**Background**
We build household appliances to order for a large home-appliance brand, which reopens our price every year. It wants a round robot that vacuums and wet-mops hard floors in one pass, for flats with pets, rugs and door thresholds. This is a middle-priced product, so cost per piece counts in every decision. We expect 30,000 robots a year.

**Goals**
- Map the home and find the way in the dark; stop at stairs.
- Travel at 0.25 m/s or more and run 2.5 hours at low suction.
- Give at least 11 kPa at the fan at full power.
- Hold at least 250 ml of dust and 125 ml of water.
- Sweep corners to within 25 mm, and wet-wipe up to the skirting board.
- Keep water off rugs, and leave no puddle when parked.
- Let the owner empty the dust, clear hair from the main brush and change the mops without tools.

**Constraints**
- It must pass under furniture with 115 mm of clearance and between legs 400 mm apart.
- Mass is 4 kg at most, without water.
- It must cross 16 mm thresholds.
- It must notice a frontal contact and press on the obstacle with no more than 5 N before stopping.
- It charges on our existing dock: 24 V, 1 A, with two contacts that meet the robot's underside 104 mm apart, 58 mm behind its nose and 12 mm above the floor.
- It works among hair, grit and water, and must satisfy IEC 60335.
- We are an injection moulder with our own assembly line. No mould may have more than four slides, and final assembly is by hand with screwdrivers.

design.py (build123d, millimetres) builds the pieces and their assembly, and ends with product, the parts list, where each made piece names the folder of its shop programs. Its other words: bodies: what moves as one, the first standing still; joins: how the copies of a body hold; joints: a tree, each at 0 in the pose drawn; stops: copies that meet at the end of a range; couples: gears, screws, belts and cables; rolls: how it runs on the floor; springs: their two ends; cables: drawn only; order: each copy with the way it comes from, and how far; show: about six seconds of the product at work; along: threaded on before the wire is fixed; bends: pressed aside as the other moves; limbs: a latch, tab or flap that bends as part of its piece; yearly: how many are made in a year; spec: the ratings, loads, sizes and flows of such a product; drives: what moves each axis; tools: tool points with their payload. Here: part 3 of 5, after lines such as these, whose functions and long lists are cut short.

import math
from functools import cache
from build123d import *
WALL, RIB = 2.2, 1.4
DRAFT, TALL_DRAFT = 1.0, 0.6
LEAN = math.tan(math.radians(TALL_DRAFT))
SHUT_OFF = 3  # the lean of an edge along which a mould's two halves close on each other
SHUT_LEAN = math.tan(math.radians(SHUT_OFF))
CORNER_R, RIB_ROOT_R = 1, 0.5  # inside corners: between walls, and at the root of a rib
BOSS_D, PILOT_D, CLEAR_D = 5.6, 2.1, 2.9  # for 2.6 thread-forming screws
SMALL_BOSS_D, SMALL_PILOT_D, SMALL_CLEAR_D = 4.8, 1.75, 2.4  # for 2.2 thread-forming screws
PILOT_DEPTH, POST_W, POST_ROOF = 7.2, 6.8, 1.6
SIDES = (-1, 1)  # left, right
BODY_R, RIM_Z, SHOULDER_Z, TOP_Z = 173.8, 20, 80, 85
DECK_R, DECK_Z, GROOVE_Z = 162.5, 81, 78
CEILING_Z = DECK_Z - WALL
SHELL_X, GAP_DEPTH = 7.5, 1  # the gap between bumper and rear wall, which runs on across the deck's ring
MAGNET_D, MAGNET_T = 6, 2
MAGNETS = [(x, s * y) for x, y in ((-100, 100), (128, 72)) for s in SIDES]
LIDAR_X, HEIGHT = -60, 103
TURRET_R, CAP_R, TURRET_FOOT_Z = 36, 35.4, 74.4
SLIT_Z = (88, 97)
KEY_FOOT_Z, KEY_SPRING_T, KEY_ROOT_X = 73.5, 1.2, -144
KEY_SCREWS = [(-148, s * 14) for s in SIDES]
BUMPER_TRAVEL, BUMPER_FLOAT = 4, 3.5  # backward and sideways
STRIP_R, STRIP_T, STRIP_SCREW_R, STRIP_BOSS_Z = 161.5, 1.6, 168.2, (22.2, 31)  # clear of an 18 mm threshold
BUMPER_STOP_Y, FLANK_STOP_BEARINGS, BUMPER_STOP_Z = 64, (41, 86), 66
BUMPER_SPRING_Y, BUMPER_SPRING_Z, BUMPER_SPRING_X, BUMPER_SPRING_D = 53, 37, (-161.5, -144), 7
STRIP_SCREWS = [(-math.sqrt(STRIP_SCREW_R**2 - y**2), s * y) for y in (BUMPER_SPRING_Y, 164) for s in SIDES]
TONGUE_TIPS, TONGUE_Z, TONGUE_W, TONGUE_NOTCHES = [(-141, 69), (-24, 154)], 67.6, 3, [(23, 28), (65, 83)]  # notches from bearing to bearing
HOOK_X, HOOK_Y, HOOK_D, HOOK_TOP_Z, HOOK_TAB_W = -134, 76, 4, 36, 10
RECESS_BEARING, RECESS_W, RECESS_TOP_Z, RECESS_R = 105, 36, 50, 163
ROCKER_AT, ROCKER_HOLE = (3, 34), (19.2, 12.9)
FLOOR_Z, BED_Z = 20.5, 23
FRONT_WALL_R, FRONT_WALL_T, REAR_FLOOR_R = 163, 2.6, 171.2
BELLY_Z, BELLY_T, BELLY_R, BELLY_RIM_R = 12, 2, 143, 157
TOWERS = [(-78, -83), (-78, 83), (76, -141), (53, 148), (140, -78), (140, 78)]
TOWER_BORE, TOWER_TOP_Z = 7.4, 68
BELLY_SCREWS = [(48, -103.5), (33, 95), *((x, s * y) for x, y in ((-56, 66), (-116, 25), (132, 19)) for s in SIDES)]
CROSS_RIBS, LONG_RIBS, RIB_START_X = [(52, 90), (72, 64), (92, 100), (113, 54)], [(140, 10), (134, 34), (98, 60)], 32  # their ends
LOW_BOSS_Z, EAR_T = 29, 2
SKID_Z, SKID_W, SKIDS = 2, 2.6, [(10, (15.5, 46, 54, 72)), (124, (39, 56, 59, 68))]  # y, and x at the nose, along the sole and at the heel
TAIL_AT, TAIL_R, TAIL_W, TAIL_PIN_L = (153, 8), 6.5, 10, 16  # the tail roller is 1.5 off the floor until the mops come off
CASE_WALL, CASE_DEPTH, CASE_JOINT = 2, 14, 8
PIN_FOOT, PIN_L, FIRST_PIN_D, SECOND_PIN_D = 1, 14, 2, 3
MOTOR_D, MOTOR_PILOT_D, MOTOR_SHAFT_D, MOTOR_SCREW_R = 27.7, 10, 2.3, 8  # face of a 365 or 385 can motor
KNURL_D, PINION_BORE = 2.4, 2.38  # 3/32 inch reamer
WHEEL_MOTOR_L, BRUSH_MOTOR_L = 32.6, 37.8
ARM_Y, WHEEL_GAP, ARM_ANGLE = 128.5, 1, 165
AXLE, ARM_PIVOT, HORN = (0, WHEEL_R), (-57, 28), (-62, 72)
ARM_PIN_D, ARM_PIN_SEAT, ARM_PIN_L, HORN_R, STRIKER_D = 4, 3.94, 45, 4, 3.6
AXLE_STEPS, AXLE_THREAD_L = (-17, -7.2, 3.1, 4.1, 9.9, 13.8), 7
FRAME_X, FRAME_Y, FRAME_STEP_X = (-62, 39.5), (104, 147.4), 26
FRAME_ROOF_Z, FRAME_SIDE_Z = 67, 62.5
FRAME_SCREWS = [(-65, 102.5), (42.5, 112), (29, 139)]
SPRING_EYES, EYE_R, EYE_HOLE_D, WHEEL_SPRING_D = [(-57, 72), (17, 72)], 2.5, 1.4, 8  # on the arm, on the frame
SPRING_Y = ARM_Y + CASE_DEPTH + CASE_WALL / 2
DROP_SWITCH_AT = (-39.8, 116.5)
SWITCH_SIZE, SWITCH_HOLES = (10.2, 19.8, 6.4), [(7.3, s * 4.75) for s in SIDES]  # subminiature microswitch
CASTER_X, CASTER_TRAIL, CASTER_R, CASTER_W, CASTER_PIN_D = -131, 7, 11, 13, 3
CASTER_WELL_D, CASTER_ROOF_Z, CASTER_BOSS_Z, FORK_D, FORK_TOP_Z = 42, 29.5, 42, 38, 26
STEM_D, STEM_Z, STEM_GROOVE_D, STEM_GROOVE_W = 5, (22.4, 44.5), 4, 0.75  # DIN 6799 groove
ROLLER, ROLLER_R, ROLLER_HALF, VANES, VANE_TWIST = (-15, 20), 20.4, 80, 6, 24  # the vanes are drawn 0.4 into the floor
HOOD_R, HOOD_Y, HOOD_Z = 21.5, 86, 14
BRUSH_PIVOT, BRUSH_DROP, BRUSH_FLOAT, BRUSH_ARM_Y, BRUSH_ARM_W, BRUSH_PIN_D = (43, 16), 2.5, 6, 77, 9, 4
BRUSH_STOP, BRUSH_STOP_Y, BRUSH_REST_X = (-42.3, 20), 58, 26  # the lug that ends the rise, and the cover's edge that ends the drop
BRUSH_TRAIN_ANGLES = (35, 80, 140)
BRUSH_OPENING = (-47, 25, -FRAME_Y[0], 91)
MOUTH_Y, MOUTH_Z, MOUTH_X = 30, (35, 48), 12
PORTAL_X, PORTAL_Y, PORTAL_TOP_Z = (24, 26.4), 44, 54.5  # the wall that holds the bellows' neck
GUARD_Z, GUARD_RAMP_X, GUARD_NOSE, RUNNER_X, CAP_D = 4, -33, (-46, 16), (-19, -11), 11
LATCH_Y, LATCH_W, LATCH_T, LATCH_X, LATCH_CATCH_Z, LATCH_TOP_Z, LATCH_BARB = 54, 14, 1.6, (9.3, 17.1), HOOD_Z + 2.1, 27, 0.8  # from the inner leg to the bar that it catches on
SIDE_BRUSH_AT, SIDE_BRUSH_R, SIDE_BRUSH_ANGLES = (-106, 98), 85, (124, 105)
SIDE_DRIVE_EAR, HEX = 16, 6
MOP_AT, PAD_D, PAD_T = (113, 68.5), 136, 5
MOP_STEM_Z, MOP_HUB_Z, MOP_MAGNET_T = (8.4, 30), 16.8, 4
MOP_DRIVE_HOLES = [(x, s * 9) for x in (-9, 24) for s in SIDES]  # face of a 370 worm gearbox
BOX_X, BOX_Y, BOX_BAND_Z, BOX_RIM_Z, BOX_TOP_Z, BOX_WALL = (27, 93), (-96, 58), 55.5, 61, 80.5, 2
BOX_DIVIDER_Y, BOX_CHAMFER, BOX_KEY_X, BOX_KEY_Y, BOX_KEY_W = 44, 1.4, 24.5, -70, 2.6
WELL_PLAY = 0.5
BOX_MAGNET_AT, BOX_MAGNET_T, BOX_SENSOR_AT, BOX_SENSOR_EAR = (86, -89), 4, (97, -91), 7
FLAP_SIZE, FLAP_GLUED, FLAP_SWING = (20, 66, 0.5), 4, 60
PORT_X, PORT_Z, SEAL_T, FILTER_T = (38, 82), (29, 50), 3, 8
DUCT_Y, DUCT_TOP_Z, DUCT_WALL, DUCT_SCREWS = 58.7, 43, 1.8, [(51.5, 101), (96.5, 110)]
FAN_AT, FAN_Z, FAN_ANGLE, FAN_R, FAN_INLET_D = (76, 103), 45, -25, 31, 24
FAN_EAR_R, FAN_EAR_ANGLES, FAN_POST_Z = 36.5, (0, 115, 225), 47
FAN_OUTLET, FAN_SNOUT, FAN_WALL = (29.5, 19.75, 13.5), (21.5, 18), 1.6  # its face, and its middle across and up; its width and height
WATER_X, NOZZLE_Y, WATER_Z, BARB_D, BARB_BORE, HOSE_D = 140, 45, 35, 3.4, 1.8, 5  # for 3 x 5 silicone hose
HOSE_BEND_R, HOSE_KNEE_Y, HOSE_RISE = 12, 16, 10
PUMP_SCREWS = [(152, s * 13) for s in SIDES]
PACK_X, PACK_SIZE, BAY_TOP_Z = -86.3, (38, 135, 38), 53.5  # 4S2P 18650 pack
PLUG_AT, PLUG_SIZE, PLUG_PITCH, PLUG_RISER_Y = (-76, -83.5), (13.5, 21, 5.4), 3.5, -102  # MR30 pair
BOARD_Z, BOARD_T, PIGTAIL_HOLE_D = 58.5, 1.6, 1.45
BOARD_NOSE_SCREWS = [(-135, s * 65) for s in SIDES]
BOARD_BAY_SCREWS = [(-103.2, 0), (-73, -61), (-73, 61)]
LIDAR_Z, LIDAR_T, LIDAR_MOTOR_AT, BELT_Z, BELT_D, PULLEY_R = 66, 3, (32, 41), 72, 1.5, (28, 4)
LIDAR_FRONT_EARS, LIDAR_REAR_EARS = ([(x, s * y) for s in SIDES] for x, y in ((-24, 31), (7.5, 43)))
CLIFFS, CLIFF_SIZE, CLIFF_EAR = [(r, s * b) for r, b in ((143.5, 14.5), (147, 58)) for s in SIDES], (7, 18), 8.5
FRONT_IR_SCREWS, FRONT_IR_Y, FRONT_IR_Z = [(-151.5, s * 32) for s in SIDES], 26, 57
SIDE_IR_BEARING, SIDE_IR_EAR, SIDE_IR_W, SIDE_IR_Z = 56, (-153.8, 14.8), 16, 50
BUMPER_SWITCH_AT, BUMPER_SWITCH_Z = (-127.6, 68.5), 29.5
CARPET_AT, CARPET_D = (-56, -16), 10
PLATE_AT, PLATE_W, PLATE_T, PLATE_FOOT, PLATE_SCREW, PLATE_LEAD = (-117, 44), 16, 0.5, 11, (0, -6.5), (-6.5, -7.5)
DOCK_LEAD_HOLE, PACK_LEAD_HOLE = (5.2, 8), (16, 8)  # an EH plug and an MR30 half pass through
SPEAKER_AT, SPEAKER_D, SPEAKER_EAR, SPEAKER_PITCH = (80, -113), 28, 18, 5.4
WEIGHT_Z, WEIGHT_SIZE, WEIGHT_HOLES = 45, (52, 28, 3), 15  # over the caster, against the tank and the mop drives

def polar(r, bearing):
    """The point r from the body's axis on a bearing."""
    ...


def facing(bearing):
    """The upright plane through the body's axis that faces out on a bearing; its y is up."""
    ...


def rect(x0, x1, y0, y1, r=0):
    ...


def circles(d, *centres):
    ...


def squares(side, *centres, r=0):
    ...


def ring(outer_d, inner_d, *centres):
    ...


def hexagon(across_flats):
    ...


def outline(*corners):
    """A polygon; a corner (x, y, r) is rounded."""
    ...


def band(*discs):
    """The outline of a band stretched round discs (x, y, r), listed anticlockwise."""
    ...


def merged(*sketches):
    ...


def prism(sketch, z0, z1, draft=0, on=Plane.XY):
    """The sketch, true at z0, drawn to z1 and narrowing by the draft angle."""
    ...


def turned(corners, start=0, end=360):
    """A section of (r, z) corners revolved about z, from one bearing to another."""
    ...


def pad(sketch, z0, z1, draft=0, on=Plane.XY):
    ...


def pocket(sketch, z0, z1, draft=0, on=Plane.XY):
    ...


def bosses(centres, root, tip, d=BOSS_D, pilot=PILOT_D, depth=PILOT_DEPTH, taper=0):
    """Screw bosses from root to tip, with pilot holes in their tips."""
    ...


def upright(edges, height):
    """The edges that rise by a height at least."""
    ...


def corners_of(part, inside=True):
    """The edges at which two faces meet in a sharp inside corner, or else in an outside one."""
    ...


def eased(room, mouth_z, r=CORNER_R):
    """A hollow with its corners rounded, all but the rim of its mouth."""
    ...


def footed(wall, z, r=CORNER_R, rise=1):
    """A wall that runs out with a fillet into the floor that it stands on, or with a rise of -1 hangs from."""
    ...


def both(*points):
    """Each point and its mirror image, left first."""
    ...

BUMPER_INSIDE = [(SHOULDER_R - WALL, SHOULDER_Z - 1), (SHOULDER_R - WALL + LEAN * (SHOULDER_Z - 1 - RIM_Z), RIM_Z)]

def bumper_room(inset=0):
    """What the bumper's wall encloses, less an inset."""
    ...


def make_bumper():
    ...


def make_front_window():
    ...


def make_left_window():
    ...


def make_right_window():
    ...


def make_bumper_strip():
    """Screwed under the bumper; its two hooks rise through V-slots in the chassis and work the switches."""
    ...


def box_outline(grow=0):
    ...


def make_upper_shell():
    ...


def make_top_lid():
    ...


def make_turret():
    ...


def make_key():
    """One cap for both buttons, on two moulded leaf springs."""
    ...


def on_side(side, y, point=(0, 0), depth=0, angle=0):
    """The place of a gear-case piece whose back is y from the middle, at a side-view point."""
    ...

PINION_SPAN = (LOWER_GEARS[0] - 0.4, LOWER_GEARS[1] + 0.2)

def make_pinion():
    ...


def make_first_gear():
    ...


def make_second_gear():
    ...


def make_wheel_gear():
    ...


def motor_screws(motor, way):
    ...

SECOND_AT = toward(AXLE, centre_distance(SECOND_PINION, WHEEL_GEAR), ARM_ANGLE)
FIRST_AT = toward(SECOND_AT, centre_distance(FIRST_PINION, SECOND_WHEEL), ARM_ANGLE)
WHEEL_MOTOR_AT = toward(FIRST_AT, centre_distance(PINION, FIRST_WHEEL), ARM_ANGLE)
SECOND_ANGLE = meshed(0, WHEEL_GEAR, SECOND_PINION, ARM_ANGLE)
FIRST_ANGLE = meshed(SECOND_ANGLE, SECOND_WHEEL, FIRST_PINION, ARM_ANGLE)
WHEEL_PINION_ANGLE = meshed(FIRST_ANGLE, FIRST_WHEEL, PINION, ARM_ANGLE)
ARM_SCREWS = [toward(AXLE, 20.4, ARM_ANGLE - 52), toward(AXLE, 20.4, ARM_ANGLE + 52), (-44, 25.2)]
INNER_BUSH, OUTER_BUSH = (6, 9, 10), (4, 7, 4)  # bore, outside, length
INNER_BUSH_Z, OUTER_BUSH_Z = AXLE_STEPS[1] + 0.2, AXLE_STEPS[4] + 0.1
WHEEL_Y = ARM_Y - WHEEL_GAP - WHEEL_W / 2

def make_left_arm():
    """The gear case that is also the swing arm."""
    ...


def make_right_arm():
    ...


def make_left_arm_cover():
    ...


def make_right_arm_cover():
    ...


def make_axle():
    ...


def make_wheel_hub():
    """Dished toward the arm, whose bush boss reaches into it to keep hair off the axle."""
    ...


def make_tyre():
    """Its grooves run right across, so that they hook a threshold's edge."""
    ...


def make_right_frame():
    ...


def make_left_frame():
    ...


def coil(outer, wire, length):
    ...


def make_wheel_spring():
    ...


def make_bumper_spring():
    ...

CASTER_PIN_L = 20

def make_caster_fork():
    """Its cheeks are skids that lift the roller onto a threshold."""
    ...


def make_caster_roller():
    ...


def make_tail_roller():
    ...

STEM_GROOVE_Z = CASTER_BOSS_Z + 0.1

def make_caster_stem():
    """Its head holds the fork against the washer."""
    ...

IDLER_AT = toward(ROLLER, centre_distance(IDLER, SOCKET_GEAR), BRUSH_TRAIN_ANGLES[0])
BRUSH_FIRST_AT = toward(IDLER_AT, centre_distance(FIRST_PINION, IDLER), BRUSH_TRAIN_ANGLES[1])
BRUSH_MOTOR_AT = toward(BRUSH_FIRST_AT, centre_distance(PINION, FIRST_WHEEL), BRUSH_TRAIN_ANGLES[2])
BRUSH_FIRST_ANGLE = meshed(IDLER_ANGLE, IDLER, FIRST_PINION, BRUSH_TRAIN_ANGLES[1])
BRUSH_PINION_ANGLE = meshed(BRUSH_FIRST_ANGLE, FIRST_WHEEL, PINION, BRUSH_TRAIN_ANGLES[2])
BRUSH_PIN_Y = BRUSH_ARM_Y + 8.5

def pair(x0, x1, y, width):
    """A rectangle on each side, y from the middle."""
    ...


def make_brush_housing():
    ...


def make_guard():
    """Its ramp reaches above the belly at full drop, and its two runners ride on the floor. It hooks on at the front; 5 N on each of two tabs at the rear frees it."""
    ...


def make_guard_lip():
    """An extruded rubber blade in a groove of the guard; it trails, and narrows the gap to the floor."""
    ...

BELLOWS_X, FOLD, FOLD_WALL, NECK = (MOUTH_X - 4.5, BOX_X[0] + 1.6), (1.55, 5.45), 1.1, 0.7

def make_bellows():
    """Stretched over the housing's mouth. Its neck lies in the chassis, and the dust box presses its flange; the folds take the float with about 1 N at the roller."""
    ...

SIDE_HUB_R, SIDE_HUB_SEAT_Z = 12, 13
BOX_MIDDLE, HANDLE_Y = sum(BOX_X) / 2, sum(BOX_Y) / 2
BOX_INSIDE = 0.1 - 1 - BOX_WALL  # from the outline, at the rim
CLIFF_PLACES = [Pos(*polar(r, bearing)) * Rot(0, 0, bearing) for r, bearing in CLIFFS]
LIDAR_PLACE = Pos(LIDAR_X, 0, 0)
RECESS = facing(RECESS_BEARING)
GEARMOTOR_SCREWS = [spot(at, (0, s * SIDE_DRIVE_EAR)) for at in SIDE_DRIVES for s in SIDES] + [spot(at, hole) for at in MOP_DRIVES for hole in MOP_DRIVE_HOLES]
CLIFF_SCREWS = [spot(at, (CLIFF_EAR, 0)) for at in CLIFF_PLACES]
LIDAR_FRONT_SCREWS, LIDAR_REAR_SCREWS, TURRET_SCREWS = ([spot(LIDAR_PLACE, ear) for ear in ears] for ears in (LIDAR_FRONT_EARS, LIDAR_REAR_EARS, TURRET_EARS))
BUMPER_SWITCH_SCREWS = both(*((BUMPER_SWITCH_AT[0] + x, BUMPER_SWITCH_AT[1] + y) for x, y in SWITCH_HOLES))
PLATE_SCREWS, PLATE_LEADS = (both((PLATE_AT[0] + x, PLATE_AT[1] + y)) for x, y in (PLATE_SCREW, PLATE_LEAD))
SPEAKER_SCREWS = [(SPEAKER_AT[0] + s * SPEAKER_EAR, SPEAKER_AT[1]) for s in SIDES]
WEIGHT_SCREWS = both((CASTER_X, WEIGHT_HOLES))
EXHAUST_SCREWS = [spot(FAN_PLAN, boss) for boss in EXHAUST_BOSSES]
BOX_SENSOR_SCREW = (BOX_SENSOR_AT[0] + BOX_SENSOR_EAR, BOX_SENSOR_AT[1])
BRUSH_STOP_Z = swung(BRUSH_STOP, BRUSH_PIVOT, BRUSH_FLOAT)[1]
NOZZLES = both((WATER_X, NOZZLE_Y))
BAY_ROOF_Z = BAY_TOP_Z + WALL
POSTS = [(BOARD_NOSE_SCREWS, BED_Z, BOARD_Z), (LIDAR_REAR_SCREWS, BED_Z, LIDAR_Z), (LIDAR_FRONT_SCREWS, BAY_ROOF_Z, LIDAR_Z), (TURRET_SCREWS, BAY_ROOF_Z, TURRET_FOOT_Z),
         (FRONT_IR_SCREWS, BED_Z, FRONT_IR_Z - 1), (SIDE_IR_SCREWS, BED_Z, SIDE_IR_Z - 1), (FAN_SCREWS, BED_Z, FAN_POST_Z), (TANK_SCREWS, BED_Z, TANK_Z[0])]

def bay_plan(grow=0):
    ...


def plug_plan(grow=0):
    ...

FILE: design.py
def chassis_rooms():
    """The hollows that open downward: battery bay, caster well, towers and posts."""
    return [eased(prism(bay_plan(), FLOOR_Z, BAY_TOP_Z, TALL_DRAFT), FLOOR_Z), eased(prism(circles(CASTER_WELL_D, (CASTER_X, 0)), FLOOR_Z, CASTER_ROOF_Z, DRAFT), FLOOR_Z),
            prism(circles(TOWER_BORE, *TOWERS), FLOOR_Z, TOWER_TOP_Z - 2, TALL_DRAFT),
            *(prism(squares(POST_W - 2 * RIB, *centres, r=RIB_ROOT_R), top - PILOT_DEPTH - 1, root - 3, -TALL_DRAFT) for centres, root, top in POSTS)]


def sector(start, end):
    """A piece of the front wall's plan, from one bearing to another."""
    return outline(*(polar(r, bearing) for r, bearing in ((FRONT_WALL_R - 6, start), (BODY_R, start), (BODY_R, end), (FRONT_WALL_R - 6, end))))


def spring_niche(y, grow=0):
    """It centres the spring's foot, and flares so that its head can follow the bumper sideways."""
    seat, foot = BUMPER_SPRING_X[1] - LEAN * (BUMPER_SPRING_Z - BED_Z) + grow, BUMPER_SPRING_D / 2 + 0.7 + 0.7 * grow
    return outline(*((seat - depth, y + s * (foot + depth / 3), CORNER_R + grow) for depth, s in ((0, -1), (0, 1), (24, 1), (24, -1))))


def hook_slots():
    """The springs centre the hooks in the points of these; a push from the side runs them back along the flanks, onto the switches."""
    r, back = HOOK_D / 2 + 0.02, HOOK_X + BUMPER_TRAVEL + 0.2
    return merged(*(band((HOOK_X, y, r), (back, y - BUMPER_FLOAT - 0.5, r), (back, y + BUMPER_FLOAT + 0.5, r)) for y in (-HOOK_Y, HOOK_Y)))


def chassis_reliefs():
    """Formed from below: room for the strip's outer bosses, and the way for the bellows' neck."""
    x, y = STRIP_SCREWS[-1]
    bearing = math.degrees(math.atan2(y, -x))
    notches = merged(*(sector(s * bearing - 3.5, s * bearing + 3.5) for s in SIDES)) - circles(2 * (FRONT_WALL_R - FRONT_WALL_T - CORNER_R - 0.6))
    neck = NECK + FOLD_WALL - 0.05
    r = 4 + neck
    top, half = MOUTH_Z[1] + neck, MOUTH_Y + neck - SHUT_LEAN * r
    blade = prism(rect(PORTAL_X[0] - 0.2, PORTAL_X[1] + 0.2, -half, half), top, FLOOR_Z, -SHUT_OFF)
    way = blade.fillet(r, blade.edges().filter_by(Axis.X).group_by(Axis.Z)[-1])
    return [prism(notches, FLOOR_Z, STRIP_BOSS_Z[1] + 1, SHUT_OFF), way]


def under_brush_stops():
    return prism(pair(BRUSH_OPENING[0], 0, BRUSH_STOP_Y, 6), FLOOR_Z, BRUSH_STOP_Z, SHUT_OFF)


def recess_room():
    room = eased(prism(rect(-RECESS_W / 2, RECESS_W / 2, BED_Z - 0.2, RECESS_TOP_Z), 180, RECESS_R, TALL_DRAFT), 180).moved(RECESS.location)
    (x, z), (w, h) = ROCKER_AT, ROCKER_HOLE
    return room + prism(rect(x - w / 2, x + w / 2, z - h / 2, z + h / 2), RECESS_R, RECESS_R - WALL, on=RECESS)


def wheel_openings(front, grow=0):
    return merged(*(rect(front, x + grow, s * (FRAME_Y[0] + WALL), s * (y + grow), 1) for s in SIDES
                    for x, y in ((FRAME_X[1] - WALL, ARM_Y + 0.4), (FRAME_STEP_X - WALL, FRAME_Y[1] - WALL))))


def cliff_windows(grow):
    x, y = CLIFF_SIZE[0] / 2 + grow, CLIFF_SIZE[1] / 2 + grow
    return merged(*(at * rect(-x, x, -y, y, 1) for at in CLIFF_PLACES))


def speaker_slots():
    x, y = SPEAKER_AT
    return merged(*(rect(x + k * SPEAKER_PITCH - 1.7, x + k * SPEAKER_PITCH + 1.7, y - half, y + half) for k, half in zip(range(-2, 3), (8, 12, 13, 12, 8))))


@cache
def well_outline(grow):
    """The play lies on the sides of the two seals, which press the dust box against the rear and the left wall."""
    return rect(BOX_X[0] - WELL_PLAY - grow, BOX_X[1] + grow, BOX_Y[0] - grow, BOX_Y[1] + WELL_PLAY + grow, 6 + grow)

def make_chassis():
    lean = LEAN * (CEILING_Z - FLOOR_Z)
    outer = [(FRONT_WALL_R, FLOOR_Z), (FRONT_WALL_R - lean, CEILING_Z)]
    with BuildPart() as p:
        # Floor, and the wall behind the bumper with its two spring niches
        add(turned([*outer, (FRONT_WALL_R - FRONT_WALL_T + lean, CEILING_Z), (FRONT_WALL_R - FRONT_WALL_T, FLOOR_Z)], -95, 95))
        pocket(rect(SHELL_X - 0.7, 50, -200, 200), FLOOR_Z, CEILING_Z, -TALL_DRAFT)
        pad(merged(circles(2 * FRONT_WALL_R - 1), circles(2 * REAR_FLOOR_R) & rect(SHELL_X + 2.5, 200, -200, 200)), FLOOR_Z, BED_Z)
        niches = merged(*(spring_niche(s * BUMPER_SPRING_Y, 2.6) for s in SIDES))
        add(prism(niches, BED_Z, CEILING_Z, TALL_DRAFT) & prism(circles(2 * FRONT_WALL_R - 2), BED_Z, CEILING_Z))
        fillet(corners_of(p.part).filter_by_position(Axis.X, -BODY_R, 0), CORNER_R)
        for y in (s * BUMPER_SPRING_Y for s in SIDES):
            pocket(spring_niche(y), BED_Z, CEILING_Z, -TALL_DRAFT)
            pocket(spring_niche(y) & rect(-180, BUMPER_SPRING_X[1] - 7.6, -80, 80), FLOOR_Z, BED_Z)
            pad(rect(BUMPER_SPRING_X[1] - 6.6, BUMPER_SPRING_X[1] + 1, y - 0.9, y + 0.9), BED_Z, BUMPER_SPRING_Z - BUMPER_SPRING_D / 2 - 0.1, DRAFT)
        # Ribs on which the bumper lands: two at the end of its travel, four at the end of its float
        stops = pair(-180, -100, BUMPER_STOP_Y, 2.4) - circles(2 * FRONT_WALL_R - 3)
        add(prism(stops, FLOOR_Z, BUMPER_STOP_Z, TALL_DRAFT) & bumper_room().moved(Pos(BUMPER_TRAVEL, 0, 0)))
        stop = rect(BUMPER_FLOAT - BUMPER_INSIDE[1][0], 2 - FRONT_WALL_R, -1.2, 1.2)
        pad(merged(*(Rot(0, 0, s * bearing) * stop for bearing in FLANK_STOP_BEARINGS for s in SIDES)), FLOOR_Z, BUMPER_STOP_Z, TALL_DRAFT)
        fillet(upright(corners_of(p.part), BUMPER_STOP_Z - BED_Z), RIB_ROOT_R)
        # Notches for the bumper's tongues and the infrared sensors
        pocket(merged(*(sector(s * start, s * end) for start, end in TONGUE_NOTCHES for s in SIDES)), TONGUE_Z, CEILING_Z, -DRAFT)
        pocket(rect(-170, -150, -FRONT_IR_Y - 0.5, FRONT_IR_Y + 0.5), FRONT_IR_Z - 7.3, CEILING_Z, -DRAFT)
        for s in SIDES:
            pocket(Rot(0, 0, s * SIDE_IR_BEARING) * rect(-170, -150, -SIDE_IR_W / 2 - 0.3, SIDE_IR_W / 2 + 0.3), SIDE_IR_Z - 6.3, CEILING_Z, -DRAFT)
        # The main switch's pocket, whose sill closes the notch in the rear wall
        plan = Rot(0, 0, RECESS_BEARING)
        add(footed(prism(plan * rect(-BODY_R + 1, WALL - RECESS_R, -RECESS_W / 2 - WALL, RECESS_W / 2 + WALL) & circles(2 * BODY_R - 4), BED_Z, RECESS_TOP_Z + 2, TALL_DRAFT), BED_Z)
            & prism(circles(2 * REAR_FLOOR_R), BED_Z, CEILING_Z, TALL_DRAFT))
        pad(plan * rect(-180, -RECESS_R, -RECESS_W / 2 + 0.1, RECESS_W / 2 - 0.1) & circles(2 * BODY_R - 0.2), FLOOR_Z, BED_Z - 0.4)
        add(recess_room(), mode=Mode.SUBTRACT)
        # Battery bay, caster well, towers for the shell's screws, posts
        for hump in (prism(bay_plan(WALL), BED_Z, BAY_ROOF_Z, TALL_DRAFT), prism(circles(CASTER_WELL_D + 2 * WALL, (CASTER_X, 0)), BED_Z, CASTER_ROOF_Z + WALL, DRAFT)):
            add(footed(eased(hump, BED_Z, CORNER_R + WALL), BED_Z))
        pad(circles(STEM_D + 4.6, (CASTER_X, 0)), CASTER_ROOF_Z, CASTER_BOSS_Z, DRAFT)
        add(footed(prism(circles(TOWER_BORE + 4, *TOWERS), BED_Z, TOWER_TOP_Z, TALL_DRAFT), BED_Z))
        for centres, root, top in POSTS:
            shoulder = top - PILOT_DEPTH - 1 + POST_ROOF
            pad(squares(POST_W, *centres), shoulder, root, -TALL_DRAFT)
            bosses(centres, shoulder, top, BOSS_D, SMALL_PILOT_D if centres is BOARD_NOSE_SCREWS else PILOT_D, PILOT_DEPTH + 1)
        bosses(BOARD_BAY_SCREWS, BAY_ROOF_Z - 1, BOARD_Z, BOSS_D, SMALL_PILOT_D, BOARD_Z - BAY_TOP_Z)
        add(chassis_rooms(), mode=Mode.SUBTRACT)
        pocket(circles(CLEAR_D, *TOWERS), TOWER_TOP_Z, TOWER_TOP_Z - 2)
        pocket(circles(STEM_D + 0.2, (CASTER_X, 0)), CASTER_ROOF_Z, CASTER_BOSS_Z)
        # The well for the dust box, open toward the fan duct and the roller, with a slot for its key rib
        gaps = merged(rect(0, BOX_MIDDLE, -MOUTH_Y - 8, MOUTH_Y + 8), rect(PORT_X[0] - 5.5, PORT_X[1] + 12.5, 40, 80), rect(0, BOX_MIDDLE, BOX_KEY_Y - 2, BOX_KEY_Y + 2))
        add(footed(prism(well_outline(0.85) - well_outline(-1.3), BED_Z, BED_Z + 14, DRAFT), BED_Z) - prism(gaps, BED_Z, BED_Z + 14, -DRAFT))
        # Low bosses: screwed from above, then from below
        bosses([*CLIFF_SCREWS, *PUMP_SCREWS, *SPEAKER_SCREWS, BOX_SENSOR_SCREW], BED_Z, LOW_BOSS_Z, depth=PILOT_DEPTH + 0.4)
        bosses(WEIGHT_SCREWS, CASTER_ROOF_Z + WALL, WEIGHT_Z, depth=12.5, taper=TALL_DRAFT)
        bosses(BUMPER_SWITCH_SCREWS, BED_Z, BUMPER_SWITCH_Z, SMALL_BOSS_D, SMALL_PILOT_D, PILOT_DEPTH + 0.4)
        pad(circles(BOSS_D, *BELLY_SCREWS, *PLATE_SCREWS), BED_Z, LOW_BOSS_Z + 1, DRAFT)
        pocket(circles(PILOT_D, *BELLY_SCREWS, *PLATE_SCREWS), FLOOR_Z, LOW_BOSS_Z - 0.4)
        # A lug at the inner end of each arm pin; the front wall stands at the other
        end = FRAME_Y[1] - ARM_PIN_L - 0.4
        pad(merged(*(rect(ARM_PIVOT[0] - 3, ARM_PIVOT[0] + 3, s * (end - 2), s * end) for s in SIDES)), BED_Z, ARM_PIVOT[1] + 1, DRAFT)
        # Water nozzles
        pad(circles(BARB_D, *NOZZLES), BED_Z, BED_Z + 5, DRAFT)
        pad(circles(4.6, *NOZZLES), FLOOR_Z, BELLY_Z + 0.5, DRAFT)
        pocket(circles(BARB_BORE, *NOZZLES), BELLY_Z, BED_Z + 5)
        # Underneath: a skirt round the battery, four corners for its plug, and ribs under the dust box and the tank and over the skids
        lead_way = rect(PLUG_AT[0] - 1.5 * PLUG_PITCH, PLUG_AT[0] + 1.5 * PLUG_PITCH, PLUG_RISER_Y, -PACK_SIZE[1] / 2)
        corners = plug_plan(RIB + 0.1) - lead_way - rect(-200, 0, PLUG_AT[1] - 7, PLUG_AT[1] + 7)
        pad(corners, FLOOR_Z, BELLY_Z + BELLY_T + PLUG_SIZE[2] + 0.1)
        ribs = merged(*(rect(x - RIB / 2, x + RIB / 2, -y, y) for x, y in CROSS_RIBS), *(rect(RIB_START_X, x, s * y - RIB / 2, s * y + RIB / 2) for x, y in LONG_RIBS for s in SIDES))
        ribs = merged(ribs, pair(SKIDS[1][1][0] + 8, SKIDS[1][1][2] + 2, SKIDS[1][0], RIB))
        tips = BELLY_Z + BELLY_T + 0.2
        add(footed(prism(ribs, FLOOR_Z, tips, TALL_DRAFT), FLOOR_Z, RIB_ROOT_R, -1))
        add(footed(prism(bay_plan(RIB + 0.1), FLOOR_Z, tips, TALL_DRAFT), FLOOR_Z, RIB_ROOT_R, -1) - prism(bay_plan(), FLOOR_Z, tips, -DRAFT) - prism(lead_way, FLOOR_Z, tips, -TALL_DRAFT))
        pad(corners - plug_plan(0.1), FLOOR_Z, tips, TALL_DRAFT)
        # Bearings of the brush unit's pins, and backs for the charging plates
        for s in SIDES:
            x, z = BRUSH_PIVOT
            span = (s * (BRUSH_ARM_Y + 2.5), s * (BRUSH_PIN_Y + 0.5))
            for way in SIDES:
                pad(rect(x + way * (BRUSH_PIN_D / 2 + 0.1), x + way * (BRUSH_PIN_D / 2 + 2), *span), FLOOR_Z, BELLY_Z + BELLY_T + 0.1, TALL_DRAFT)
            pad(rect(x - 3, x + 3, s * (BRUSH_ARM_Y + 4.5), s * (BRUSH_ARM_Y + 6.3)), FLOOR_Z, z + BRUSH_PIN_D / 2 + 0.15)
            for dx in (-4, 4):
                pad(rect(PLATE_AT[0] + dx - 0.8, PLATE_AT[0] + dx + 0.8, s * (PLATE_AT[1] + 3), s * (PLATE_AT[1] + PLATE_W - 2)), FLOOR_Z, BELLY_Z + PLATE_T, DRAFT)
        # Openings in the floor
        lead_holes = [rect(x - w / 2, x + w / 2, y - h / 2, y + h / 2, 0.5) for (x, y), (w, h) in (*((at, DOCK_LEAD_HOLE) for at in PLATE_LEADS), ((PLUG_AT[0], PLUG_RISER_Y + 0.5), PACK_LEAD_HOLE))]
        pocket(merged(rect(*BRUSH_OPENING, 1), rect(0, BELLOWS_X[1] + 0.6, -MOUTH_Y - 6, MOUTH_Y + 6, 1), wheel_openings(FRAME_X[0] + 2), cliff_windows(0.2), circles(SPEAKER_D - 3, SPEAKER_AT),
                      hook_slots(), circles(10, *both(SIDE_BRUSH_AT)), circles(14, *both(MOP_AT)), circles(CARPET_D + 2.4, CARPET_AT), circles(3.4, *GEARMOTOR_SCREWS),
                      circles(CLEAR_D, *both(*FRAME_SCREWS), *DUCT_SCREWS, *EXHAUST_SCREWS), *lead_holes), FLOOR_Z, BED_Z)
        # Two brackets that end the brush unit's rise, and the portal for the bellows
        root, tip = PACK_X + PACK_SIZE[0] / 2 + 2, BRUSH_STOP[0] + 3
        bracket = outline((root, BED_Z), (tip + 1, BED_Z), (tip + 1, BRUSH_STOP_Z + 2), (BRUSH_OPENING[0], BRUSH_STOP_Z + 6), (root, BRUSH_STOP_Z + 6))
        add((prism(bracket, -HOOD_Y, HOOD_Y, on=Plane.XZ) & prism(pair(root, tip, BRUSH_STOP_Y, 2.8), BED_Z, 40, TALL_DRAFT)) - under_brush_stops())
        pad(rect(*PORTAL_X, -PORTAL_Y, PORTAL_Y), FLOOR_Z, PORTAL_TOP_Z, TALL_DRAFT)
        add(chassis_reliefs(), mode=Mode.SUBTRACT)
    return p.part


def belly_cups():
    return prism(circles(6.2, *BELLY_SCREWS), BELLY_Z, FLOOR_Z - 2, DRAFT)


def hook_notches():
    plan = pair(-170, HOOK_X + HOOK_D / 2 + BUMPER_TRAVEL + 2, HOOK_Y, HOOK_TAB_W + 2 * BUMPER_FLOAT + 1)
    return prism(plan, RIM_Z - WALL - 0.4, FLOOR_Z, -SHUT_OFF)


def make_bottom_cover():
    """Four skids lift the mops onto a threshold, and two cheeks carry the tail roller."""
    inside = BELLY_Z + BELLY_T
    with BuildPart() as p:
        add(turned([(0, BELLY_Z), (BELLY_R, BELLY_Z, 8), (BELLY_RIM_R, FLOOR_Z - 1.5), (BELLY_RIM_R, FLOOR_Z), (BELLY_RIM_R - 1.8, FLOOR_Z), (BELLY_RIM_R - 1.8, FLOOR_Z - 0.3),
                    (BELLY_R - 0.5, inside), (0, inside)]))
        pad(circles(9.4, *BELLY_SCREWS), inside, FLOOR_Z, DRAFT)
        add(belly_cups(), mode=Mode.SUBTRACT)
        for y, (nose, toe, sole, heel) in SKIDS:
            side_view = outline((nose, BELLY_Z + 1), (nose, BELLY_Z), (toe, SKID_Z, 4), (sole, SKID_Z, 3), (heel, BELLY_Z), (heel, BELLY_Z + 1))
            add(prism(side_view, -BODY_R, BODY_R, on=Plane.XZ) & prism(pair(0, 100, y, SKID_W), BELLY_Z + 1, 0, DRAFT))
        cheek = band((*TAIL_AT, 3.5), (BELLY_RIM_R - 1, FLOOR_Z - 1.2, 0.7), (BELLY_R + 1, BELLY_Z + 1.4, 0.8))
        add(prism(cheek, -20, 20, on=Plane.XZ) & prism(pair(100, 170, (TAIL_W / 2 + 0.3 + TAIL_PIN_L / 2 + 0.1) / 2, TAIL_PIN_L / 2 - TAIL_W / 2 - 0.2), FLOOR_Z, 0, TALL_DRAFT))
        pocket(circles(CASTER_PIN_D, TAIL_AT), -20, 20, on=Plane.XZ)
        plates = (rect(PLATE_AT[0] - PLATE_W / 2 - 0.4, PLATE_AT[0] + PLATE_W / 2 + 0.4, s * (PLATE_AT[1] - 0.4), s * (PLATE_AT[1] + PLATE_W + 0.4), 0.5) for s in SIDES)
        edge = SKIDS[0][1][0] - 0.5
        pocket(merged(rect(GUARD_NOSE[0] - 2, edge, -HOOD_Y - 2.5, HOOD_Y + 1, 1), rect(ROLLER[0] - 14, edge, BRUSH_OPENING[2] + 0.5, -HOOD_Y + 2, 1),
                      rect(0, BRUSH_REST_X, -HOOD_Y - 5, -LATCH_Y, 1), rect(0, BRUSH_REST_X, LATCH_Y, HOOD_Y + 1, 1),
                      *(rect(0, RIB_START_X - 1, s * LATCH_Y - 11, s * LATCH_Y + 11, 3) for s in SIDES),  # a fingertip reaches each of the guard's tabs here
                      rect(ROLLER[0] - CAP_D, ROLLER[0] + CAP_D, HOOD_Y - 2, HOOD_Y + 8, 2),  # a fingertip lifts the bearing cap out here
                      wheel_openings(FRAME_X[0] + 8.5, 0.3), cliff_windows(0.6), *plates, circles(CASTER_WELL_D, (CASTER_X, 0)), circles(40, *both(SIDE_BRUSH_AT))),
               BELLY_Z, FLOOR_Z, -DRAFT)
        pocket(merged(speaker_slots(), circles(20, *both(MOP_AT)), circles(6, *NOZZLES), circles(CARPET_D + 2, CARPET_AT), circles(CLEAR_D, *BELLY_SCREWS)), BELLY_Z, FLOOR_Z)
        add(hook_notches(), mode=Mode.SUBTRACT)
    return p.part


# ---------------------------------------------------------------- bought parts


def screw(d, length, head_d, head_h, tapping):
    """A pan-head screw with a cross recess; the shank points down from its bearing face."""
    tip = [(0.1 * d, -length), (d / 2, 0.8 * d - length)] if tapping else [(0.38 * d, -length), (d / 2, 0.12 * d - length)]
    with BuildPart() as p:
        add(turned([(0, -length), *tip, (d / 2, 0), (head_d / 2, 0), (head_d / 2, 0.5 * head_h), (0.32 * head_d, head_h), (0, head_h)]))
        pocket(merged(rect(-d / 2, d / 2, -0.3, 0.3), rect(-0.3, 0.3, -d / 2, d / 2)), head_h, 0.4 * head_h)
    return p.part


@cache
def tapping_screw(d, length):
    return screw(d, length, 1.9 * d, 0.83 * d, True)


@cache
def machine_screw(d, length):
    return screw(d, length, *{2: (4, 1.6), 2.5: (5, 2.1), 3: (5.6, 2.4)}[d], False)


@cache
def dowel(d, length, edge=None):
    with BuildPart() as p:
        pad(circles(d), 0, length)
        chamfer(p.edges().filter_by(GeomType.CIRCLE), edge or d / 10)
    return p.part


def knurled_pin(d, length, knurl):
    with BuildPart() as p:
        add(dowel(d, length))
        pad(circles(d + 0.08), d / 10, knurl)
    return p.part


def sleeve(bore, outside, length):
    return coil(outside, (outside - bore) / 2, length)


def e_clip():
    with BuildPart() as p:
        pad(ring(9, STEM_GROOVE_D) - outline((0.5, -1.7), (6, -2.6), (6, 2.6), (0.5, 1.7)), 0, 0.7)
    return p.part


def grommet(bore, neck, outside, flange, groove):
    with BuildPart() as p:
        pad(ring(outside, bore), 0, 2 * flange + groove)
        pocket(ring(outside + 1, neck), flange, flange + groove)
    return p.part


def can_motor(length):
    with BuildPart() as p:
        pad(circles(MOTOR_D), 0, -length)
        fillet(p.edges().filter_by(GeomType.CIRCLE), 1)
        pad(circles(MOTOR_PILOT_D), -length - 2.4, CASE_WALL)
        pad(merged(*(rect(s * 11 - 0.25, s * 11 + 0.25, -1.4, 1.4) for s in SIDES)), -length, -length - 5)
        pocket(merged(*(rect(s * 12.6, s * 15, -4, 4) for s in SIDES)), 6 - length, 9 - length)
        pocket(circles(2.5, *motor_screws((0, 0), 0)), 0, -4)
        pocket(circles(MOTOR_SHAFT_D + 0.06), CASE_WALL, -length - 3)
    return p.part


def motor_shaft(length, tail):
    """Its end is knurled for the pinion."""
    with BuildPart() as p:
        pad(circles(MOTOR_SHAFT_D), -length - tail, 9)
        pad(circles(KNURL_D), *PINION_SPAN)
    return p.part


ENCODER_Z, ENCODER_PLUG_Y = -WHEEL_MOTOR_L - 2.6, 9.6


def encoder_board():
    with BuildPart() as p:
        pad(ring(26, 4), ENCODER_Z, ENCODER_Z - 1.6)
        pocket(merged(*(rect(s * 11 - 0.25, s * 11 + 0.25, -1.4, 1.4) for s in SIDES)), ENCODER_Z, ENCODER_Z - 1.6)
        pad(rect(-5.5, 5.5, -ENCODER_PLUG_Y - 2, -ENCODER_PLUG_Y + 2), ENCODER_Z - 1.6, ENCODER_Z - 5.6)
        pad(rect(-2, 2, 7, 8.5), ENCODER_Z - 1.6, ENCODER_Z - 5)
    return p.part


def microswitch():
    """Its lever side faces -x. From the lever's root, its terminals are common, normally open and normally closed."""
    x, y, z = SWITCH_SIZE
    with BuildPart() as p:
        pad(rect(0, x, -y / 2, y / 2, 0.5), -z / 2, z / 2)
        pad(merged(*(rect(x, x + 3.4, at - 0.25, at + 0.25) for at in (-7.5, 0, 7.5))), -1, 1)
        pocket(circles(2.35, *SWITCH_HOLES), -z, z)
        add(switch_lever(), mode=Mode.SUBTRACT)
    return p.part


def switch_lever():
    with BuildPart() as p:
        pad(outline((4, -8.3), (4, -8), (-0.8, -8), (-3.7, 10), (-4, 10), (-1.05, -8.3)), -1.8, 1.8)
    return p.part


def rocker_switch():
    with BuildPart() as p:
        pad(rect(-9.5, 9.5, -6.35, 6.35), 0, -11)
        pad(rect(-10.5, 10.5, -7.5, 7.5, 1), 0, 2)
        pad(outline((-8.3, 2), (8.3, 2), (8.3, 5.1), (0, 3.2), (-8.3, 3)), -5, 5, on=Plane.XZ)
        pad(merged(*(rect(s * 3.5 - 0.4, s * 3.5 + 0.4, -2.4, 2.4) for s in SIDES)), -11, -17.1)
        for s in SIDES:
            pad(outline((s * 9.4, -WALL - 0.05), (s * 10.1, -WALL - 0.05), (s * 9.4, -7)), -2.5, 2.5, on=Plane.XZ)
    return p.part


def side_drive():
    with BuildPart() as p:
        pad(band((0, 0, 11), (8, 0, 13)), 0, 13)
        pad(band((0, -SIDE_DRIVE_EAR, 3.5), (0, SIDE_DRIVE_EAR, 3.5)), 0, 6)
        pad(circles(24.4, (8, 0)), 13, 32)
        pad(circles(6.4, (8, 0)), 32, 33.5)
        pad(merged(*(rect(7, 9, s * 8 - 0.25, s * 8 + 0.25) for s in SIDES)), 32, 35)
        pocket(circles(7.1), 0, 8.1)
        pocket(circles(3, (0, -SIDE_DRIVE_EAR), (0, SIDE_DRIVE_EAR)), 0, 6)
    return p.part


def side_drive_shaft():
    with BuildPart() as p:
        pad(circles(7), 8, -2.5)
        pad(hexagon(HEX), -2.5, SIDE_HUB_SEAT_Z - BED_Z)
        pocket(circles(2.5), SIDE_HUB_SEAT_Z - BED_Z, SIDE_HUB_SEAT_Z - BED_Z + 6)
    return p.part


MOP_MOTOR_END, MOP_MOTOR_Z = 60, 12.5


def mop_drive():
    with BuildPart() as p:
        pad(rect(-15, 31, -16, 16, 2), 0, 24)
        pad(circles(24.4, (0, MOP_MOTOR_Z)), 31, MOP_MOTOR_END, on=Plane.YZ)
        pad(merged(*(rect(s * 9 - 0.25, s * 9 + 0.25, MOP_MOTOR_Z - 1, MOP_MOTOR_Z + 1) for s in SIDES)), MOP_MOTOR_END, MOP_MOTOR_END + 2.5, on=Plane.YZ)
        pocket(circles(12.1), 0, 14.1)
        pocket(circles(3, *MOP_DRIVE_HOLES), 0, 6)
    return p.part


def mop_socket():
    with BuildPart() as p:
        pad(circles(12), 14, MOP_HUB_Z + 0.2 - BED_Z)
        pocket(hexagon(HEX + 0.1), -BED_Z, MOP_STEM_Z[1] - BED_Z)
        pocket(circles(MAGNET_D + 0.05), -BED_Z, MOP_STEM_Z[1] + MOP_MAGNET_T - BED_Z)
    return p.part


def fan_case():
    (x, y, z), (w, h) = FAN_OUTLET, (side / 2 for side in FAN_SNOUT)
    with BuildPart() as p:
        for inset, mode in ((0, Mode.ADD), (FAN_WALL, Mode.SUBTRACT)):
            volute = band((0, 2.5, FAN_R - 2.5 - inset), (-2, -1, FAN_R - 3.5 - inset))
            add(prism(volute, inset, 23 - inset) + prism(rect(0, x, y - w + inset, y + w - inset), z - h + inset, z + h - inset), mode=mode)
        pad(circles(36), 23, 31)
        pad(rect(-24, -17, -6, 6), 23, 28)
        for a in FAN_EAR_ANGLES:
            pad(Rot(0, 0, a) * (band((FAN_EAR_R, 0, 5), (24, 0, 7)) - circles(2 * FAN_R - 9.6) - circles(6, (FAN_EAR_R, 0))), FAN_POST_Z + 2 - FAN_Z, FAN_POST_Z + 4 - FAN_Z)
        pocket(circles(FAN_INLET_D), 0, 2)
        pocket(circles(3.06), 21, 29.05)
    return p.part


def impeller():
    with BuildPart() as p:
        pad(circles(44), 18, 19.5)
        pad(circles(3), 12, 29)
        pad(circles(10), 18, 10, 15)
        with BuildSketch() as blades:
            with PolarLocations(14.5, 9):
                Rectangle(13, 1, rotation=35)
        pad(blades.sketch, 18, 5)
        pad(ring(44, FAN_INLET_D), 5, 4)
    return p.part


def hepa_filter():
    """70 cm2 of face. Its soft rim plugs the lid; the clean air comes back down through the window at its end, by which a finger hooks it out."""
    (front, rear), (left, right) = BOX_X, BOX_Y
    with BuildPart() as p:
        pad(box_outline(0.2 - BOX_WALL), 0, FILTER_T)
        pocket(rect(front + 4, rear - 4, BOX_DIVIDER_Y + 1.5, right - 4, 2), 0, FILTER_T)
        pleats = merged(*(rect(x, x + 1.6, left + 5, BOX_DIVIDER_Y - 2) for x in range(front + 5, rear - 5, 3)))
        pocket(pleats, 0, FILTER_T / 2 - 1)
        pocket(pleats, FILTER_T, FILTER_T / 2 + 1)
    return p.part


def box_sensor():
    with BuildPart() as p:
        pad(rect(-2.5, 2.5, -4, 4, 0.5), BED_Z + 0.5, LOW_BOSS_Z + 5)
        pad(band((BOX_SENSOR_EAR, 0, 3), (0.5, 0, 3)) - circles(CLEAR_D, (BOX_SENSOR_EAR, 0)), LOW_BOSS_Z, LOW_BOSS_Z + EAR_T)
    return p.part


def pump():
    """One inlet above, an outlet to each side."""
    with BuildPart() as p:
        pad(rect(-7, 7, -8, 8, 1.5), 25, WATER_Z + 4)
        pad(circles(15.5, (0, 32)) & rect(-6, 6, 0, 60), 7, 25, on=Plane.YZ)
        ears = [(x - WATER_X, y) for x, y in PUMP_SCREWS]
        pad(band((*ears[0], 3.5), (*ears[1], 3.5)) - circles(CLEAR_D, *ears), LOW_BOSS_Z, LOW_BOSS_Z + EAR_T)
        pad(circles(BARB_D), WATER_Z, WATER_Z + 9)
        pad(circles(BARB_D, (0, WATER_Z)), -14, 14, on=Plane.XZ)
        pad(merged(*(rect(22, 24, s * 3 - 0.25, s * 3 + 0.25) for s in SIDES)), 38, 41.5)
        pocket(rect(-3, 3, -3, 3), WATER_Z - 2, WATER_Z + 2)
        pocket(circles(BARB_BORE), WATER_Z, WATER_Z + 9)
        pocket(circles(BARB_BORE, (0, WATER_Z)), -14, 14, on=Plane.XZ)
    return p.part


def outlet_hose():
    """It arches from the pump to the nozzle, so that it doesn't kink."""
    with BuildPart() as p:
        with BuildLine() as path:
            FilletPolyline((0, 8.4, WATER_Z), (0, HOSE_KNEE_Y, WATER_Z), (0, NOZZLE_Y, WATER_Z + HOSE_RISE), (0, NOZZLE_Y, BED_Z + 0.3), radius=HOSE_BEND_R)
        with BuildSketch(Plane(path.line @ 0, z_dir=path.line % 0)):
            Circle(HOSE_D / 2)
            Circle(1.5, mode=Mode.SUBTRACT)
        sweep()
    return p.part


def lidar_base():
    top = LIDAR_Z + LIDAR_T
    ears = LIDAR_FRONT_EARS + LIDAR_REAR_EARS
    with BuildPart() as p:
        pad(merged(band((0, 0, 35), (*LIDAR_MOTOR_AT, 14)), *(band((x, y, 4), (0.7 * x, 0.7 * y, 7)) for x, y in ears)), LIDAR_Z, top)
        pad(circles(36), LIDAR_Z, LIDAR_Z - 6)
        pad(rect(12, 22, -6, 6), LIDAR_Z, LIDAR_Z - 5)
        pad(circles(25), top, top + 7)
        pocket(merged(circles(CLEAR_D, *ears), circles(10.2, LIDAR_MOTOR_AT), circles(2.2, *LIDAR_MOTOR_SCREWS)), LIDAR_Z, top)
        pocket(circles(4.4, *LIDAR_MOTOR_SCREWS), top, top - 1.5)
    return p.part


LIDAR_MOTOR_SCREWS = motor_screws(LIDAR_MOTOR_AT, 52)


def pulley(r, foot, top):
    """A wheel with a round groove for the belt."""
    pad(circles(2 * r + 1.6), foot, top)
    add(Solid.make_torus(r + BELT_D / 2, BELT_D / 2 + 0.02, Plane.XY.offset(BELT_Z)), mode=Mode.SUBTRACT)


def lidar_head():
    foot = LIDAR_Z + LIDAR_T + 0.2
    with BuildPart() as p:
        pulley(PULLEY_R[0], foot, BELT_Z + 2)
        pad(circles(58), BELT_Z + 2, HEIGHT - 3.5, DRAFT)
        pocket(circles(25.1), foot, foot + 6.9)
        pocket(circles(7, (-11, sum(SLIT_Z) / 2), (11, sum(SLIT_Z) / 2)), 22, 32, on=facing(70))
    return p.part


def lidar_motor():
    with BuildPart() as p:
        pad(circles(24.4), LIDAR_Z, LIDAR_Z - 12.3)
        pad(circles(6.4), LIDAR_Z, LIDAR_Z + 1.5)
        pocket(circles(2.06), LIDAR_Z + 1.5, LIDAR_Z - 11.05)
        pocket(circles(2, *motor_screws((0, 0), 52)), LIDAR_Z, LIDAR_Z - 3.5)
    return p.part


def lidar_pulley():
    with BuildPart() as p:
        pulley(PULLEY_R[1], BELT_Z - 2, BELT_Z + 2)
        pad(circles(2), BELT_Z, LIDAR_Z - 11)
    return p.part


def lidar_belt():
    with BuildPart() as p:
        path = band((0, 0, PULLEY_R[0] + BELT_D / 2), (*LIDAR_MOTOR_AT, PULLEY_R[1] + BELT_D / 2)).wire()
        with BuildSketch(Plane(path @ 0, z_dir=path % 0)):
            Circle(BELT_D / 2)
        sweep(path=path)
    return p.part


def battery():
    x, y, z = PACK_SIZE
    with BuildPart() as p:
        pad(rect(-x / 2, x / 2, 0, z, 9.5), -y / 2, y / 2, on=Plane.XZ)
    return p.part


def battery_plug():
    """Both halves, mated."""
    with BuildPart() as p:
        pad(plug_plan(), 0, PLUG_SIZE[2])
        chamfer(p.edges().filter_by(Axis.Y), 0.6)
    return p.part


def cliff_sensor():
    x, y = CLIFF_SIZE[0] / 2, CLIFF_SIZE[1] / 2
    with BuildPart() as p:
        pad(rect(-x, x, -y, y, 1), 17.5, LOW_BOSS_Z + EAR_T)
        pad(band((CLIFF_EAR, 0, 3), (0, 0, 3.4)) - circles(CLEAR_D, (CLIFF_EAR, 0)), LOW_BOSS_Z, LOW_BOSS_Z + EAR_T)
        pad(rect(-2, 2, -3.5, 3.5), LOW_BOSS_Z, LOW_BOSS_Z + 5)
        pocket(circles(4.5, (0, -4), (0, 4)), 17.5, 19.5)
    return p.part


def front_sensor():
    with BuildPart() as p:
        pad(rect(-160, -150, -FRONT_IR_Y, FRONT_IR_Y, 1), -7, 7)
        pad(band((*FRONT_IR_SCREWS[0], 3.5), (*FRONT_IR_SCREWS[1], 3.5)) - circles(CLEAR_D, *FRONT_IR_SCREWS), -1, 1)
        pocket(circles(5, *((y, 0) for y in (-20, -10, 0, 10, 20))), -160, -158, on=Plane.YZ)
    return p.part


def side_sensor():
    with BuildPart() as p:
        pad(rect(-162, -152, -SIDE_IR_W / 2, SIDE_IR_W / 2, 1), -6, 6)
        pad(band((*SIDE_IR_EAR, 3.4), (-155.5, 4, 3.4)) - circles(CLEAR_D, SIDE_IR_EAR), -1, 1)
        pocket(circles(5, (-4, 0), (4, 0)), -162, -160, on=Plane.YZ)
    return p.part


def speaker():
    ears = [(s * SPEAKER_EAR, 0) for s in SIDES]
    with BuildPart() as p:
        pad(circles(SPEAKER_D), BED_Z + 0.5, LOW_BOSS_Z + EAR_T)
        pad(circles(14), LOW_BOSS_Z, LOW_BOSS_Z + 4.5)
        pad(band((*ears[0], 3.5), (*ears[1], 3.5)) - circles(CLEAR_D, *ears), LOW_BOSS_Z, LOW_BOSS_Z + EAR_T)
        pocket(circles(SPEAKER_D - 4), BED_Z + 0.5, BED_Z + 3, 60)
    return p.part


# ---------------------------------------------------------------- assembly

HERE, FLIP = Location(), Rot(180, 0, 0)
CASTER = Pos(CASTER_X, 0, 0)
SIDE_BRUSHES = [Pos(*at) * Rot(0, 0, angle) for at, angle in zip(both(SIDE_BRUSH_AT), SIDE_BRUSH_ANGLES)]
MOPS = [Pos(*at) for at in both(MOP_AT)]
DROP_SWITCHES = [Pos(DROP_SWITCH_AT[0], s * DROP_SWITCH_AT[1], FRAME_ROOF_Z + SWITCH_SIZE[2] / 2) * Rot(90 - 90 * s, 0, 0) for s in SIDES]
BUMPER_SWITCHES = [Pos(BUMPER_SWITCH_AT[0], s * BUMPER_SWITCH_AT[1], BUMPER_SWITCH_Z + SWITCH_SIZE[2] / 2) * Rot(90 - 90 * s, 0, 0) for s in SIDES]
PLATES = [Pos(PLATE_AT[0], s * PLATE_AT[1], BELLY_Z) * Rot(0, 0, 90 - 90 * s) for s in SIDES]
FLAP = Pos(BOX_X[0] - BOX_INSIDE, 0, BOX_RIM_Z) * Rot(0, 90 - TALL_DRAFT, 0) * Pos(BOX_RIM_Z - MOUTH_Z[0] + 1.8 - FLAP_SIZE[0] / 2, 0, 0)
ROCKER = RECESS.location * Pos(*ROCKER_AT, RECESS_R)
LIDAR_MOTOR = LIDAR_PLACE * Pos(*LIDAR_MOTOR_AT)
BRUSH_MOTOR = on_side(-1, HOOD_Y, BRUSH_MOTOR_AT, 0, BRUSH_TRAIN_ANGLES[2])

ENCODERS = [on_side(s, ARM_Y, WHEEL_MOTOR_AT, 0, ARM_ANGLE) * Rot(0, 0, 90 + 90 * s) for s in SIDES]


def on_arms(point=(0, 0), depth=0, angle=0):
    return [on_side(s, ARM_Y, point, depth, angle) for s in SIDES]


def on_brush(point=(0, 0), depth=0, angle=0):
    return on_side(-1, HOOD_Y, point, depth, angle)


def across(point, y):
    return [point[0], y, point[1]]


def copies(piece, places):
    return [place * piece for place in places]


def down(centres, z):
    return [Pos(x, y, z) for x, y in centres]


def up(centres, z):
    return [Pos(x, y, z) * FLIP for x, y in centres]


if __name__ == "__main__":
    pinion, first_gear, short_screw, long_screw = make_pinion(), make_first_gear(), tapping_screw(2.6, 8), tapping_screw(2.6, 9.5)
    switch, lever, magnet = microswitch(), switch_lever(), dowel(MAGNET_D, MAGNET_T, 0.15)
    first_pin, second_pin = dowel(FIRST_PIN_D, PIN_L), dowel(SECOND_PIN_D, PIN_L)
    assembly = Compound(children=[
        HERE * make_chassis(),  # Chassis-1
        HERE * make_bottom_cover(),  # Bottom cover-1
        *copies(long_screw, up(BELLY_SCREWS, FLOOR_Z - 2)),  # Cover screw
        Pos(TAIL_AT[0], 0, TAIL_AT[1]) * Rot(90, 0, 0) * make_tail_roller(),  # Tail roller-1
        Pos(TAIL_AT[0], -TAIL_PIN_L / 2, TAIL_AT[1]) * Rot(-90, 0, 0) * knurled_pin(CASTER_PIN_D, TAIL_PIN_L, 2.8),  # Tail pin-1
        HERE * make_upper_shell(),  # Upper shell-1
        *copies(long_screw, up(TOWERS, TOWER_TOP_Z - 2)),  # Shell screw
        *copies(magnet, down(MAGNETS, DECK_Z - MAGNET_T)),  # Deck magnet
        HERE * make_top_lid(),  # Top lid-1
        *copies(magnet, down(MAGNETS, DECK_Z)),  # Lid magnet
        HERE * make_key(),  # Key-1
        *copies(tapping_screw(2.2, 6.5), up(KEY_SCREWS, KEY_FOOT_Z - KEY_SPRING_T)),  # Key screw
        LIDAR_PLACE * make_turret(),  # Turret-1
        *copies(short_screw, down(TURRET_SCREWS, TURRET_FOOT_Z + EAR_T)),  # Turret screw
        HERE * make_bumper(),  # Bumper-1
        HERE * make_front_window(),  # Front window-1
        HERE * make_left_window(),  # Left window-1
        HERE * make_right_window(),  # Right window-1
        HERE * make_bumper_strip(),  # Bumper strip-1
        *copies(tapping_screw(2.2, 9.5), up(STRIP_SCREWS, STRIP_BOSS_Z[0] - STRIP_T)),  # Strip screw
        *copies(make_bumper_spring(), [Pos(BUMPER_SPRING_X[0], s * BUMPER_SPRING_Y, BUMPER_SPRING_Z) * Rot(0, 90, 0) for s in SIDES]),  # Bumper spring
        *copies(switch, BUMPER_SWITCHES + DROP_SWITCHES),  # Microswitch
        *copies(lever, BUMPER_SWITCHES + DROP_SWITCHES),  # Switch lever
        *copies(tapping_screw(2.2, 13), [at * Pos(*hole) * Rot(90 - 90 * s, 0, 0) * Pos(0, 0, SWITCH_SIZE[2] / 2)
                                         for at, s in zip(BUMPER_SWITCHES + DROP_SWITCHES, 2 * SIDES) for hole in SWITCH_HOLES]),  # Switch screw
        HERE * make_left_frame(),  # Left frame-1
        HERE * make_right_frame(),  # Right frame-1
        *copies(short_screw, up(both(*FRAME_SCREWS), FLOOR_Z)),  # Frame screw
        on_arms()[0] * make_left_arm(),  # Left arm-1
        on_arms()[1] * make_right_arm(),  # Right arm-1
        on_arms()[0] * make_left_arm_cover(),  # Left arm cover-1
        on_arms()[1] * make_right_arm_cover(),  # Right arm cover-1
        *copies(tapping_screw(2.2, 13), [at * FLIP for point in ARM_SCREWS for at in on_arms(point)]),  # Arm screw
        *copies(dowel(ARM_PIN_D, ARM_PIN_L), on_arms(ARM_PIVOT, FRAME_Y[1] - ARM_Y - ARM_PIN_L)),  # Arm pin
        *copies(make_wheel_spring(), [Plane(across(SPRING_EYES[0], s * SPRING_Y), (0, s, 0), (1, 0, 0)).location for s in SIDES]),  # Wheel spring
        *copies(can_motor(WHEEL_MOTOR_L), on_arms(WHEEL_MOTOR_AT, 0, ARM_ANGLE)),  # Wheel motor
        *copies(motor_shaft(WHEEL_MOTOR_L, 7.4), on_arms(WHEEL_MOTOR_AT)),  # Wheel motor shaft
        *copies(machine_screw(2.5, 5), [at for point in motor_screws(WHEEL_MOTOR_AT, ARM_ANGLE) for at in on_arms(point, CASE_WALL)]
                + [on_brush(point, CASE_WALL) for point in motor_screws(BRUSH_MOTOR_AT, BRUSH_TRAIN_ANGLES[2])]),  # Motor screw
        *copies(encoder_board(), ENCODERS),  # Encoder board
        *copies(sleeve(MOTOR_SHAFT_D - 0.02, 12, 2.5), on_arms(WHEEL_MOTOR_AT, ENCODER_Z - 4.7)),  # Encoder magnet
        *copies(pinion, [*on_arms(WHEEL_MOTOR_AT, 0, WHEEL_PINION_ANGLE), on_brush(BRUSH_MOTOR_AT, 0, BRUSH_PINION_ANGLE)]),  # Pinion
        *copies(first_gear, [*on_arms(FIRST_AT, 0, FIRST_ANGLE), on_brush(BRUSH_FIRST_AT, 0, BRUSH_FIRST_ANGLE)]),  # First gear
        *copies(first_pin, [*on_arms(FIRST_AT, PIN_FOOT), on_brush(BRUSH_FIRST_AT, PIN_FOOT)]),  # First pin
        *copies(make_second_gear(), on_arms(SECOND_AT, 0, SECOND_ANGLE)),  # Second gear
        *copies(second_pin, [*on_arms(SECOND_AT, PIN_FOOT), on_brush(IDLER_AT, PIN_FOOT)]),  # Second pin
        *copies(make_wheel_gear(), on_arms(AXLE)),  # Wheel gear
        *copies(make_axle(), on_arms(AXLE)),  # Axle
        *copies(sleeve(*INNER_BUSH), on_arms(AXLE, INNER_BUSH_Z)),  # Inner bush
        *copies(sleeve(*OUTER_BUSH), on_arms(AXLE, OUTER_BUSH_Z)),  # Outer bush
        *copies(make_wheel_hub(), on_arms(AXLE, WHEEL_Y - ARM_Y)),  # Wheel hub
        *copies(make_tyre(), on_arms(AXLE, WHEEL_Y - ARM_Y)),  # Tyre
        *copies(machine_screw(2.5, 8), [at * FLIP for at in on_arms(AXLE, AXLE_STEPS[0] - 2)]),  # Wheel screw
        CASTER * make_caster_fork(),  # Caster fork-1
        CASTER * make_caster_stem(),  # Caster stem-1
        CASTER * Pos(0, 0, CASTER_ROOF_Z - 1) * sleeve(5.3, 10, 1),  # Caster washer-1
        CASTER * Pos(0, 0, STEM_GROOVE_Z + 0.02) * e_clip(),  # Caster clip-1
        CASTER * Pos(CASTER_TRAIL, 0, CASTER_R) * Rot(90, 0, 0) * make_caster_roller(),  # Caster roller-1
        CASTER * Pos(CASTER_TRAIL, -CASTER_PIN_L / 2, CASTER_R) * Rot(-90, 0, 0) * knurled_pin(CASTER_PIN_D, CASTER_PIN_L, 3),  # Caster pin-1
        HERE * make_brush_housing(),  # Brush housing-1
        HERE * make_guard(),  # Guard-1
        Plane.XZ.location * make_guard_lip(),  # Guard lip-1
        Plane.YZ.location * make_bellows(),  # Bellows-1
